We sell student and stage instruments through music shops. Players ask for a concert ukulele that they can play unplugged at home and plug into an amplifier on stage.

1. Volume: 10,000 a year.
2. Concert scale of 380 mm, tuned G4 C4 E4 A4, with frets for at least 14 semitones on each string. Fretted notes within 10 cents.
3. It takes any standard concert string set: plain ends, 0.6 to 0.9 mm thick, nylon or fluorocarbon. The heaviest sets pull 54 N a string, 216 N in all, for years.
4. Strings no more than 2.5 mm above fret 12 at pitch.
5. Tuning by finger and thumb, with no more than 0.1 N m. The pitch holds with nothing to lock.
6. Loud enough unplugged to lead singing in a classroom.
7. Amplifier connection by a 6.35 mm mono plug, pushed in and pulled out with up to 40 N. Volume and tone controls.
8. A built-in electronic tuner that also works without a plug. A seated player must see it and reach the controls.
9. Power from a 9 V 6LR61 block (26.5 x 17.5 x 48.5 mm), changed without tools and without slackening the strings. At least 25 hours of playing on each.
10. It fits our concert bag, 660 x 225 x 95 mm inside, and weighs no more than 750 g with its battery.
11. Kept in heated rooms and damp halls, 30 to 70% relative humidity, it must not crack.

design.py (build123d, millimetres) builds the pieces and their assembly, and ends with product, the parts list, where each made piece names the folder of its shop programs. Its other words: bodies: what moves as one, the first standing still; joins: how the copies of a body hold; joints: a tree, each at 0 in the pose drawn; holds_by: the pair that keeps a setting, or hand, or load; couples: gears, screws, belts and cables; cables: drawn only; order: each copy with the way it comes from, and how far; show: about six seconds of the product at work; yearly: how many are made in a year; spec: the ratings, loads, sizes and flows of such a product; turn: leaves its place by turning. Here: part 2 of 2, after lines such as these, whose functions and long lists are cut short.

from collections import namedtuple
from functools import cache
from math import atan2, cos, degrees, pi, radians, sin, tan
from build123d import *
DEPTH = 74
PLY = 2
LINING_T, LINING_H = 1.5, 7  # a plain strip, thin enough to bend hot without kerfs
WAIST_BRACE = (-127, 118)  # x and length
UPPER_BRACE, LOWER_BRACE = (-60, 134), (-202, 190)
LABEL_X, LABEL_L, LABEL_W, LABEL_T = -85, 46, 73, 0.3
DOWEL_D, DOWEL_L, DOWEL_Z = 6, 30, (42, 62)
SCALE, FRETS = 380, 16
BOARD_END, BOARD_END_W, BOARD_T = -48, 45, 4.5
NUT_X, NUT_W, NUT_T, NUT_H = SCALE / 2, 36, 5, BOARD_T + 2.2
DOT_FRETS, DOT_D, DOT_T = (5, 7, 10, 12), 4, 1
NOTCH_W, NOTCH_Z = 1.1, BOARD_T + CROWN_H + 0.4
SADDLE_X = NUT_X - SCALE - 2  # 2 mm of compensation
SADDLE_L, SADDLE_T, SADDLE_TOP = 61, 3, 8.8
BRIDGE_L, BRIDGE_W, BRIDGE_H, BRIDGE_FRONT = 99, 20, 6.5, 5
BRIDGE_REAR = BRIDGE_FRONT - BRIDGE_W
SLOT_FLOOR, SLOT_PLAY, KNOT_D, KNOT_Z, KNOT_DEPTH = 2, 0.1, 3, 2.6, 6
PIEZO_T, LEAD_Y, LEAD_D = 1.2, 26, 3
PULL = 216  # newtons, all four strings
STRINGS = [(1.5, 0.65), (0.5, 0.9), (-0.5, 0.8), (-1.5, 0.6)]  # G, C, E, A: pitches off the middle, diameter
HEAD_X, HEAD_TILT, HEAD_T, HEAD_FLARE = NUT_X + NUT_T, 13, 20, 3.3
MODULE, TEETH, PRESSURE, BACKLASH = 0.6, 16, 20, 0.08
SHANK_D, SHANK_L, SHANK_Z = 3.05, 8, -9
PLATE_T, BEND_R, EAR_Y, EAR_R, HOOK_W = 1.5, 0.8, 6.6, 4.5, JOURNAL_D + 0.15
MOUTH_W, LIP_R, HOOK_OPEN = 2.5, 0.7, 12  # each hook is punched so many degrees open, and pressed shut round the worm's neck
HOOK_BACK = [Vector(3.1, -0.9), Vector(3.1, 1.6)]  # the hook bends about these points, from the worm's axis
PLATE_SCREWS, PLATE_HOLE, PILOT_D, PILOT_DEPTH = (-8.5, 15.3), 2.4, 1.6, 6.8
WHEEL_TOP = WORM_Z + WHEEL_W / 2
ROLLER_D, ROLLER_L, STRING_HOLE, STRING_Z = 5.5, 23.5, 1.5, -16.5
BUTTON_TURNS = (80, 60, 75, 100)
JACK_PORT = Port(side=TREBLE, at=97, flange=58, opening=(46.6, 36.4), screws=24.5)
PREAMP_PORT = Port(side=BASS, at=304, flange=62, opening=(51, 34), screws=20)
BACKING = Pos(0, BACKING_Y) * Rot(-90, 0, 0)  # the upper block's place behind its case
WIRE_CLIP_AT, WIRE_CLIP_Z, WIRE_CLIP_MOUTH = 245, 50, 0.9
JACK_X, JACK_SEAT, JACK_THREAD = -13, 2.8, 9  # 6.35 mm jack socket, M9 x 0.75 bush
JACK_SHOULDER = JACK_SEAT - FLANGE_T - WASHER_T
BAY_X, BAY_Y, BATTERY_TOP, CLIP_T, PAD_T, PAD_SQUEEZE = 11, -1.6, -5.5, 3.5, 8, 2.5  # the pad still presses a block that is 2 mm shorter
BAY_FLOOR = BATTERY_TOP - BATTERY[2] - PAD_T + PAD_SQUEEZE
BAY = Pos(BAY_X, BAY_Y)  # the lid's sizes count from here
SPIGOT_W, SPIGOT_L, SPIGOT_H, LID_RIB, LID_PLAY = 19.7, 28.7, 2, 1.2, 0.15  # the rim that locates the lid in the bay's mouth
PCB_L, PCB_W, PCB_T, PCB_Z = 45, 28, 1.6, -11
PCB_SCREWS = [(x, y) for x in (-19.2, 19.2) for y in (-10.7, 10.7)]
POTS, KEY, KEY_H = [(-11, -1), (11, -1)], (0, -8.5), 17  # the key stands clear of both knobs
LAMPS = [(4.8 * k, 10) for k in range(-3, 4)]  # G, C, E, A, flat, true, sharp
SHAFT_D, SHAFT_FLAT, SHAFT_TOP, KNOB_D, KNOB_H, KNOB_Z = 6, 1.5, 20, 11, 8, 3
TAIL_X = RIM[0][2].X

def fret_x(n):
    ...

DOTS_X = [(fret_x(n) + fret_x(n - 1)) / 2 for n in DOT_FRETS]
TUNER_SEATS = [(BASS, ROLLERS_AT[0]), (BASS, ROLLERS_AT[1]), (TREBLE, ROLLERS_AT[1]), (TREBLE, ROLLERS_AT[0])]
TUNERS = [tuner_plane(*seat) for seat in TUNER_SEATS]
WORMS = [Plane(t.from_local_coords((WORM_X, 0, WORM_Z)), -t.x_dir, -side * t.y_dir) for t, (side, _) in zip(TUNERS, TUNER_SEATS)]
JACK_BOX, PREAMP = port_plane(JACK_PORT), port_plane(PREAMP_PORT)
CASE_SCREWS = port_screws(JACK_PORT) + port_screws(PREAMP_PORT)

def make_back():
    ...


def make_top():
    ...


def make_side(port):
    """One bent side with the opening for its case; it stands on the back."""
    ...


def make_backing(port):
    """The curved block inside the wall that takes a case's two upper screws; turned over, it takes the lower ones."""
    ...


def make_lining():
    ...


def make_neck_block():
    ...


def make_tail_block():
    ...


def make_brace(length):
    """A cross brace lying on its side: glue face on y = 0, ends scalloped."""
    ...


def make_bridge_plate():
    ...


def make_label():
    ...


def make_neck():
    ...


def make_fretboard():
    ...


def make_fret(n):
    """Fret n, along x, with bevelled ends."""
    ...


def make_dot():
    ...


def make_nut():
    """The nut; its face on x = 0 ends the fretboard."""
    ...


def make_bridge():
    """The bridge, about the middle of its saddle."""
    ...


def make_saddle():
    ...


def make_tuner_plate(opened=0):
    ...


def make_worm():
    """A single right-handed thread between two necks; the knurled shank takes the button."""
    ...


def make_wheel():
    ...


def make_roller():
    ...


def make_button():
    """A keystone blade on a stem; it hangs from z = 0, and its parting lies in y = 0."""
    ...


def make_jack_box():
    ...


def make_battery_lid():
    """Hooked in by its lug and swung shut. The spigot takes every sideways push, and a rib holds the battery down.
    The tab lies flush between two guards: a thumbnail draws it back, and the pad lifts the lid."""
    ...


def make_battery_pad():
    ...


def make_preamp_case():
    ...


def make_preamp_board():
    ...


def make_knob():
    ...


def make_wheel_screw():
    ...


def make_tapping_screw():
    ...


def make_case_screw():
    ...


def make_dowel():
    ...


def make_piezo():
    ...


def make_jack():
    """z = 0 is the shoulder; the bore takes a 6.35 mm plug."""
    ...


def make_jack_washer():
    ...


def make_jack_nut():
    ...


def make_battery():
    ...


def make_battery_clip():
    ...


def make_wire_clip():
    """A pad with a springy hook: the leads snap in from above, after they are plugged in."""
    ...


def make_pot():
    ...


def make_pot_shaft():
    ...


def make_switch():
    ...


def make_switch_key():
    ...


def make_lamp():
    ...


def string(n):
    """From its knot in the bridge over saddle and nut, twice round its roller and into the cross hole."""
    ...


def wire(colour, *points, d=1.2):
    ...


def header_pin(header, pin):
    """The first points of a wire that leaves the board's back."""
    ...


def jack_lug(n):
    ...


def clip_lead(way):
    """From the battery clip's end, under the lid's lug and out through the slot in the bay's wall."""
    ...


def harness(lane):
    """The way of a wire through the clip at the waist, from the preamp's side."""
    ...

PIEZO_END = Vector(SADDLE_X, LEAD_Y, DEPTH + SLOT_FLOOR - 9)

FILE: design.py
WIRES = [
    *[wire(colour, PIEZO_END + (0, 0.5 * way, 0), PIEZO_END + (1, 0.5 * way, -6), *harness(2 + way / 2)[::-1], (-45, 44, 46 + way), *header_pin(0, way / 2)[::-1], d=1)
      for colour, way in (("white", 1), ("black", -1))],  # pickup core and screen
    wire("red", *header_pin(1, 1.5), *harness(0.5), (-228, -20, 36), JACK_BOX.from_local_coords((-4, -20, -40)), *clip_lead(1)[::-1]),  # battery plus
    wire("blue", *header_pin(1, 0.5), *harness(-0.5), (-224, -20, 48), *jack_lug(1)),  # ring: a plug joins it to the sleeve, which switches the buffer on
    wire("yellow", *header_pin(1, -0.5), *harness(-1.5), (-222, -20, 45), *jack_lug(0)),  # signal to the tip
    wire("black", *header_pin(1, -1.5), *harness(-2.5), (-222, -20, 42), *jack_lug(2)),  # ground to the sleeve
    wire("black", *clip_lead(-1), JACK_BOX.from_local_coords((-6, -18, -36)), *jack_lug(2))]  # battery minus to the sleeve, slack for a change of battery

if __name__ == "__main__":
    frets = [Pos(fret_x(n), 0, DEPTH + BOARD_T) * Rot(0, 0, 90) * make_fret(n) for n in range(1, FRETS + 1)]
    lining, waist_brace, dot, dowel = make_lining(), make_brace(WAIST_BRACE[1]), make_dot(), make_dowel()
    jack_backing, preamp_backing = make_backing(JACK_PORT), make_backing(PREAMP_PORT)
    plate, worm, button, wheel, roller = make_tuner_plate(), make_worm(), make_button(), make_wheel(), make_roller()
    wheel_screw, tapping_screw, case_screw = make_wheel_screw(), make_tapping_screw(), make_case_screw()
    pot, pot_shaft, knob, lamp = make_pot(), make_pot_shaft(), make_knob(), make_lamp()
    under_top, on_back = Plane((0, 0, DEPTH - PLY), (0, 1, 0), (-1, 0, 0)).location, Plane.YZ.location * Pos(0, PLY)
    box, preamp, bridge = JACK_BOX.location, PREAMP.location, Pos(SADDLE_X, 0, DEPTH)
    assembly = Compound(children=[
        Pos(0, 0, DEPTH - PLY) * make_top(),  # Top-1
        Pos(0, 0, PLY) * Rot(180, 0, 0) * make_back(),  # Back-1
        Location() * make_side(PREAMP_PORT),  # Bass side-1
        Location() * make_side(JACK_PORT),  # Treble side-1
        Pos(-PLY, 0, PLY) * Rot(0, 0, 180) * make_neck_block(),  # Neck block-1
        Pos(TAIL_X + PLY, 0, PLY) * make_tail_block(),  # Tail block-1
        *[Pos(0, 0, z) * Rot(turn, 0, 0) * lining for z in (PLY + LINING_H / 2, DEPTH - PLY - LINING_H / 2) for turn in (0, 180)],  # Lining
        Pos(UPPER_BRACE[0], 0) * under_top * make_brace(UPPER_BRACE[1]),  # Upper brace-1
        *[Pos(WAIST_BRACE[0], 0) * place * waist_brace for place in (under_top, on_back)],  # Waist brace
        Pos(LOWER_BRACE[0], 0) * on_back * make_brace(LOWER_BRACE[1]),  # Lower brace-1
        bridge * Pos(BRIDGE_REAR + BRIDGE_W / 2, 0, -2 * PLY) * make_bridge_plate(),  # Bridge plate-1
        Pos(LABEL_X, 0, PLY) * make_label(),  # Label-1
        *[box * Rot(0, 0, turn) * BACKING * jack_backing for turn in (0, 180)],  # Jack backing
        *[preamp * Rot(0, 0, turn) * BACKING * preamp_backing for turn in (0, 180)],  # Preamp backing
        Pos(0, 0, WIRE_CLIP_Z) * make_wire_clip(),  # Wire clip-1
        Location() * make_neck(),  # Neck-1
        *[Plane.YZ.location * Pos(0, z, -(DOWEL_L + PLY) / 2) * dowel for z in DOWEL_Z],  # Dowel
        Pos(0, 0, DEPTH) * make_fretboard(),  # Fretboard-1
        frets[0],  # Fret 1-1
        frets[1],  # Fret 2-1
        frets[2],  # Fret 3-1
        frets[3],  # Fret 4-1
        frets[4],  # Fret 5-1
        frets[5],  # Fret 6-1
        frets[6],  # Fret 7-1
        frets[7],  # Fret 8-1
        frets[8],  # Fret 9-1
        frets[9],  # Fret 10-1
        frets[10],  # Fret 11-1
        frets[11],  # Fret 12-1
        frets[12],  # Fret 13-1
        frets[13],  # Fret 14-1
        frets[14],  # Fret 15-1
        frets[15],  # Fret 16-1
        *[Pos(x, 0, DEPTH + BOARD_T - DOT_T) * dot for x in DOTS_X],  # Dot
        Pos(NUT_X, 0, DEPTH) * make_nut(),  # Nut-1
        bridge * make_bridge(),  # Bridge-1
        bridge * Pos(0, 0, SLOT_FLOOR) * make_piezo(),  # Piezo strip-1
        bridge * Pos(0, 0, SLOT_FLOOR + PIEZO_T) * make_saddle(),  # Saddle-1
        *[t.location * plate for t in TUNERS],  # Tuner plate
        *[w.location * worm for w in WORMS],  # Worm
        *[w.location * Pos(0, 0, SHANK_Z) * Rot(0, 0, turn) * button for w, turn in zip(WORMS, BUTTON_TURNS)],  # Button
        *[t.location * wheel for t in TUNERS],  # Wheel
        *[t.location * roller for t in TUNERS],  # Roller
        *[t.location * Pos(0, 0, WHEEL_TOP) * wheel_screw for t in TUNERS],  # Wheel screw
        *[t.location * Pos(x, 0, PLATE_T) * tapping_screw for t in TUNERS for x in PLATE_SCREWS],  # Tuner screw
        box * make_jack_box(),  # Jack box-1
        box * make_battery_lid(),  # Battery lid-1
        box * BAY * Pos(0, 0, BAY_FLOOR) * make_battery_pad(),  # Battery pad-1
        box * BAY * Pos(0, 0, BATTERY_TOP) * make_battery(),  # Battery-1
        box * BAY * Pos(0, 0, BATTERY_TOP) * make_battery_clip(),  # Battery clip-1
        box * Pos(JACK_X, 0, JACK_SHOULDER) * make_jack(),  # Jack-1
        box * Pos(JACK_X, 0, JACK_SHOULDER) * make_jack_washer(),  # Jack washer-1
        box * Pos(JACK_X, 0, JACK_SEAT) * make_jack_nut(),  # Jack nut-1
        preamp * make_preamp_case(),  # Preamp case-1
        preamp * Pos(0, 0, PCB_Z - PCB_T) * make_preamp_board(),  # Preamp board-1
        *[preamp * Pos(*p, PCB_Z) * pot for p in POTS],  # Potentiometer
        *[preamp * Pos(*p, PCB_Z) * pot_shaft for p in POTS],  # Potentiometer shaft
        *[preamp * Pos(*p, KNOB_Z) * knob for p in POTS],  # Knob
        preamp * Pos(*KEY, PCB_Z) * make_switch(),  # Tuner switch-1
        preamp * Pos(*KEY, PCB_Z) * make_switch_key(),  # Tuner key-1
        *[preamp * Pos(*p, PCB_Z) * lamp for p in LAMPS],  # LED
        *[preamp * Pos(*p, PCB_Z - PCB_T) * Rot(180, 0, 0) * tapping_screw for p in PCB_SCREWS],  # Board screw
        *[seat.location * case_screw for seat in CASE_SCREWS],  # Case screw
    ])


def copies(name, *numbers):
    return [f"{name}-{n}" for n in numbers]


def made(name, material, finish, **more):
    return {name: {"folder": name.lower().replace(" ", "_"), "material": material, "finish": finish, **more}}


def put(names, way, travel):
    return {"put": names.split(", ") if isinstance(names, str) else names, "from": way, "travel": travel}


def tuner_steps(n):
    """Thread, necks and collars of the worm get PTFE grease, NLGI 2, before the hooks are shut.
    The plate lies in a nest that cradles both bends; a flat punch presses each hook down onto a gauge in its mouth with 400 N."""
    t, w = TUNERS[n - 1], WORMS[n - 1]
    rise = t.z_dir * tan(radians(HOOK_OPEN / 2))  # along the middle of the open mouth
    return [
        {"group": f"key {n}", "steps": [{"put": [f"Worm-{n}"]}, put(f"Button-{n}", -w.z_dir, 12)]},
        {"group": f"tuner {n}", "steps": [
            {"put": [f"Tuner plate-{n}"]}, {"put": [f"@key {n}"], "path": [rise * HOOK_BACK[0].X, (rise - t.x_dir) * 9.5, t.z_dir * 20]},
            put(f"Wheel-{n}", -t.x_dir, 25), put(f"Roller-{n}", -t.z_dir, 15), put(f"Wheel screw-{n}", t.z_dir, 10)]},
        put(f"@tuner {n}", t.z_dir, 35), put(copies("Tuner screw", 2 * n - 1, 2 * n), t.z_dir, 15)]


FOUR, ABOVE, BELOW = (1, 2, 3, 4), [0, 0, 1], [0, 0, -1]
ALL_FRETS = [f"Fret {n}-1" for n in range(1, FRETS + 1)]
SIDES, BLOCKS, LEDS = ["Bass side-1", "Treble side-1"], ["Neck block-1", "Tail block-1"], copies("LED", *range(1, 8))
WOOD, GOLD, BLACK, CREAM = "#cc6212 mahogany", "gold", "black plastic", "#f0e8c0 plastic"
POT = "potentiometer 9 mm vertical 50k audio taper, 6 mm flatted shaft"
SWITCH = f"tactile switch 6 x 6 x {KEY_H}, 12 V 50 mA"

product = {
    "name": "Concert ukulele with slotted head and pickup",
    "yearly": 10000,
    "pieces": {
        # body and neck are varnished together once glued, not piece by piece
        **made("Top", "plywood", WOOD), **made("Back", "plywood", WOOD),  # these and the sides are faced with mahogany
        **made("Bass side", "plywood", WOOD), **made("Treble side", "plywood", WOOD),
        **made("Neck block", "mahogany", "mahogany"), **made("Tail block", "mahogany", "mahogany"), **made("Lining", "mahogany", "mahogany"),

        **made("Upper brace", "spruce", "spruce"), **made("Waist brace", "spruce", "spruce"), **made("Lower brace", "spruce", "spruce"),
        **made("Jack backing", "plywood", "plywood"), **made("Preamp backing", "plywood", "plywood"),
        **made("Bridge plate", "maple", "maple"), **made("Label", "card", "#e0cfa8 card"),
        **made("Neck", "mahogany", WOOD), **made("Fretboard", "rosewood", "#69574f rosewood"), **made("Bridge", "rosewood", "#483f3b rosewood"),
        **{name: piece for n in range(1, FRETS + 1) for name, piece in made(f"Fret {n}", "nickel silver", "nickel").items()},
        **made("Dot", "ABS", "white plastic"), **made("Nut", "ABS", CREAM), **made("Saddle", "ABS", CREAM),
        **made("Tuner plate", "steel DC01", GOLD, set=True), **made("Worm", "free-cutting steel 11SMnPb30", GOLD), **made("Button", "zinc", GOLD),
        **made("Wheel", "brass C360", GOLD), **made("Roller", "brass C360", GOLD),
        **made("Jack box", "ABS", BLACK), **made("Battery lid", "ABS", BLACK), **made("Battery pad", "foam", "black foam"),
        **made("Preamp case", "ABS", BLACK), **made("Preamp board", "FR4", "FR4"), **made("Knob", "ABS", BLACK),
        "Dowel": {"bought": "beech dowel 6 x 30", "material": "beech", "finish": "beech"},
        "Wheel screw": {"bought": "ISO7045 M2.5x5 with locking patch", "finish": "blackened steel"},
        "Tuner screw": {"bought": "TAPPING 2.2x8", "finish": GOLD},
        "Board screw": {"bought": "TAPPING 2.2x8"},
        "Case screw": {"bought": "WOOD 2x12", "finish": "blackened steel"},
        "Piezo strip": {"bought": "under-saddle piezo pickup 58 x 2.8 x 1.2 with screened lead", "finish": "copper", "grams": 1},  # its plug's shell goes on once the lead is through the top
        "Wire clip": {"bought": "self-adhesive wire clip 10 x 12", "finish": BLACK, "grams": 0.4},
        "Battery": {"bought": "battery 9 V 6LR61", "finish": "dark grey paint", "grams": 45},
        "Battery clip": {"bought": "9 V battery snap with leads", "finish": BLACK, "grams": 2},
        "Jack": {"bought": "6.35 mm stereo jack socket, M9 x 0.75 bush", "finish": "nickel", "grams": 9,
                 "threads": [{"male": True, "d": JACK_THREAD, "pitch": 0.75, "from": [0, 0, 0], "to": [0, 0, 5.5]}]},
        "Jack washer": {"bought": "toothed lock washer 9.2 x 13 x 0.5", "finish": "nickel", "grams": 0.2},
        "Jack nut": {"bought": "panel nut M9 x 0.75", "finish": "nickel", "grams": 0.6,
                     "threads": [{"male": False, "d": JACK_THREAD, "pitch": 0.75, "from": [0, 0, 0], "to": [0, 0, 2]}]},
        "Potentiometer": {"bought": POT, "finish": "green plastic", "grams": 2},
        "Potentiometer shaft": {"bought": POT, "finish": BLACK, "grams": 0.5},
        "Tuner switch": {"bought": SWITCH, "finish": BLACK, "grams": 0.3},
        "Tuner key": {"bought": SWITCH, "finish": "red plastic", "grams": 0.1},
        "LED": {"bought": "LED 3 mm 2 V 2 mA on a 7 mm spacer", "finish": "green plastic", "grams": 0.2},
    },
    "bodies": {
        "frame": ["Back-1"],
        **{f"worm {n}": [f"Worm-{n}", f"Button-{n}"] for n in FOUR},
        **{f"roller {n}": [f"Roller-{n}", f"Wheel-{n}", f"Wheel screw-{n}"] for n in FOUR},
        "volume knob": ["Potentiometer shaft-1", "Knob-1"], "tone knob": ["Potentiometer shaft-2", "Knob-2"], "tuner key": ["Tuner key-1"],
    },
    "joins": [
        *[[a, b, "glue"] for a in SIDES for b in BLOCKS],
        *[[f"Lining-{n}", b, "glue"] for n in FOUR for b in (SIDES[(n - 1) % 2], "Back-1" if n < 3 else "Top-1")],
        *[[a, "Treble side-1", "glue"] for a in copies("Jack backing", 1, 2)],
        *[[a, "Bass side-1", "glue"] for a in copies("Preamp backing", 1, 2) + ["Wire clip-1"]],
        *[[a, b, "glue"] for a in ("Top-1", "Back-1") for b in SIDES + BLOCKS],
        *[[a, "Top-1", "glue"] for a in ("Upper brace-1", "Waist brace-1", "Bridge plate-1", "Bridge-1", "Fretboard-1")],
        *[[a, "Back-1", "glue"] for a in ("Waist brace-2", "Lower brace-1", "Label-1")],
        *[[a, "Neck-1", "glue"] for a in SIDES + ["Dowel-1", "Dowel-2", "Fretboard-1", "Nut-1"]],
        *[[a, "Neck block-1", "glue"] for a in copies("Dowel", 1, 2)],
        *[[a, "Fretboard-1", "glue"] for a in ALL_FRETS],  # pressed into slots wetted with glue; the barbs bite 0.1 into each wall
        *[[a, "Fretboard-1", "glue"] for a in copies("Dot", *FOUR)],
        ["Piezo strip-1", "Bridge-1", "rests"], ["Saddle-1", "Piezo strip-1", "rests"],  # the strings press both down
        *[[f"Button-{n}", f"Worm-{n}", "press"] for n in FOUR],  # on the shank's knurl
        ["Battery lid-1", "Jack box-1", "snap"], ["Battery pad-1", "Jack box-1", "glue"],
        *[[a, "Preamp board-1", "solder"] for a in ["Potentiometer-1", "Potentiometer-2", "Tuner switch-1"] + LEDS],
        *[[f"Knob-{n}", f"Potentiometer shaft-{n}", "press"] for n in (1, 2)],  # on three crush ribs; the flat carries the torque
    ],
    "joints": [
        *[{"name": f"tune {n}", "type": "hinge", "on": "frame", "moves": f"worm {n}", "at": w.origin, "axis": w.z_dir} for n, w in zip(FOUR, WORMS)],
        *[{"name": f"wind {n}", "type": "hinge", "on": "frame", "moves": f"roller {n}", "at": t.origin, "axis": t.z_dir,
           "holds_by": [f"Worm-{n}", f"Wheel-{n}"]} for n, t in zip(FOUR, TUNERS)],
        *[{"name": name, "type": "hinge", "on": "frame", "moves": f"{name} knob", "at": PREAMP.from_local_coords((*p, PCB_Z + 5)), "axis": PREAMP.z_dir, "range": [-140, 140]}
          for name, p in zip(("volume", "tone"), POTS)],
        {"name": "tuner on", "type": "slide", "on": "frame", "moves": "tuner key", "at": PREAMP.from_local_coords((*KEY, PCB_Z + 3)), "axis": PREAMP.z_dir, "range": [-0.25, 0]},  # the switch's own dome returns it
    ],
    "couples": [{"follows": f"wind {n}", "drive": f"tune {n}", "ratio": side / TEETH, "between": [f"Wheel-{n}", f"Worm-{n}"]} for n, (side, _) in zip(FOUR, TUNER_SEATS)],
    "cables": [string(n) for n in range(4)] + WIRES,
    "order": [
        {"put": ["Neck block-1"]}, put("Bass side-1", ABOVE, 80), put("Treble side-1", ABOVE, 80), put("Tail block-1", ABOVE, 80),
        put("Lining-1, Lining-2", BELOW, 20), put("Lining-3, Lining-4", ABOVE, 20),
        put(copies("Jack backing", 1, 2), -JACK_BOX.z_dir, 20), put(copies("Preamp backing", 1, 2) + ["Wire clip-1"], -PREAMP.z_dir, 20),
        {"group": "back", "steps": [{"put": ["Back-1"]}, put("Waist brace-2, Lower brace-1, Label-1", ABOVE, 20)]}, put("@back", BELOW, 25),
        {"group": "top", "steps": [{"put": ["Top-1"]}, put("Upper brace-1, Waist brace-1, Bridge plate-1", BELOW, 20)]}, put("@top", ABOVE, 25),
        put("Dowel-1, Dowel-2", [1, 0, 0], 25), put("Neck-1", [1, 0, 0], 25),
        {"group": "fretboard", "steps": [{"put": ["Fretboard-1"]}, put(ALL_FRETS + copies("Dot", *FOUR), ABOVE, 10)]}, put("@fretboard", ABOVE, 15),
        put("Nut-1, Bridge-1", ABOVE, 15),
        *[step for n in FOUR for step in tuner_steps(n)],
        put("Piezo strip-1", ABOVE, 20), put("Saddle-1", ABOVE, 12),
        {"group": "jack box", "steps": [  # wired on the bench; its loom is drawn through the body to the preamp's opening and plugged in there
            {"put": ["Jack box-1"]}, put("Jack washer-1", -JACK_BOX.z_dir, 65), put("Jack-1", -JACK_BOX.z_dir, 65), put("Jack nut-1", JACK_BOX.z_dir, 10),
            put("Battery pad-1", JACK_BOX.z_dir, 65), put("Battery-1", JACK_BOX.z_dir, 60), put("Battery clip-1", JACK_BOX.z_dir, 15),
            {**put("Battery lid-1", JACK_BOX.z_dir, 20), "turn": {"at": JACK_BOX.from_local_coords((BAY_X, BAY_Y - SPIGOT_L / 2, 2)), "axis": JACK_BOX.x_dir, "angle": 35}}]},
        put("@jack box", JACK_BOX.z_dir, 70), *[put(copies("Case screw", n, n + 1), CASE_SCREWS[n].z_dir, 15) for n in (1, 3)],
        {"group": "board", "steps": [
            {"put": ["Preamp board-1"]}, *[put([f"Potentiometer-{n}", f"Potentiometer shaft-{n}"], PREAMP.z_dir, 10) for n in (1, 2)],
            put("Tuner switch-1, Tuner key-1", PREAMP.z_dir, 25), put(LEDS, PREAMP.z_dir, 25)]},
        {"group": "preamp", "steps": [
            {"put": ["Preamp case-1"]}, put("@board", -PREAMP.z_dir, 35), put(copies("Board screw", *FOUR), -PREAMP.z_dir, 15), put("Knob-1, Knob-2", PREAMP.z_dir, 12)]},
        put("@preamp", PREAMP.z_dir, 35), *[put(copies("Case screw", n, n + 1), CASE_SCREWS[n].z_dir, 15) for n in (5, 7)],
    ],
    "spec": {
        "size": [598, 200, 83], "grams": 660, "volts": 9,
        "loads": [{"on": "Bridge-1", "newtons": PULL, "way": [1, 0, 0], "at": [SADDLE_X, 0, DEPTH + SADDLE_TOP]},
                  {"on": "Neck-1", "newtons": PULL, "way": [-1, 0, 0], "at": [NUT_X, 0, DEPTH + NOTCH_Z]},
                  {"on": "Nut-1", "newtons": round(PULL * sin(radians(HEAD_TILT + 10))), "way": BELOW, "at": [NUT_X + NUT_T / 2, 0, DEPTH + NUT_H]},
                  *[{"joint": f"wind {n}", "newton_metres": PULL / 4 * (ROLLER_D + d) / 2000} for n, (_, d) in zip(FOUR, STRINGS)]],
        "work": [{"drive": f"tune {n}", "by": "finger", "out": f"wind {n}", "travel": 360 / TEETH, "newtons": PULL / 4 * (ROLLER_D + d) / 2} for n, (_, d) in zip(FOUR, STRINGS)],
    },
    "show": [
        {"move": {"tuner on": -0.25}, "seconds": 0.4}, {"move": {"tuner on": 0}, "light": True, "seconds": 0.4},  # only one note's LED and one pitch LED burn at a time
        *[{"move": {f"tune {n}": 360}, "seconds": 1.1} for n in (4, 3, 2, 1)],
        {"move": {"volume": 140, "tone": -90}, "seconds": 1},
    ],
}
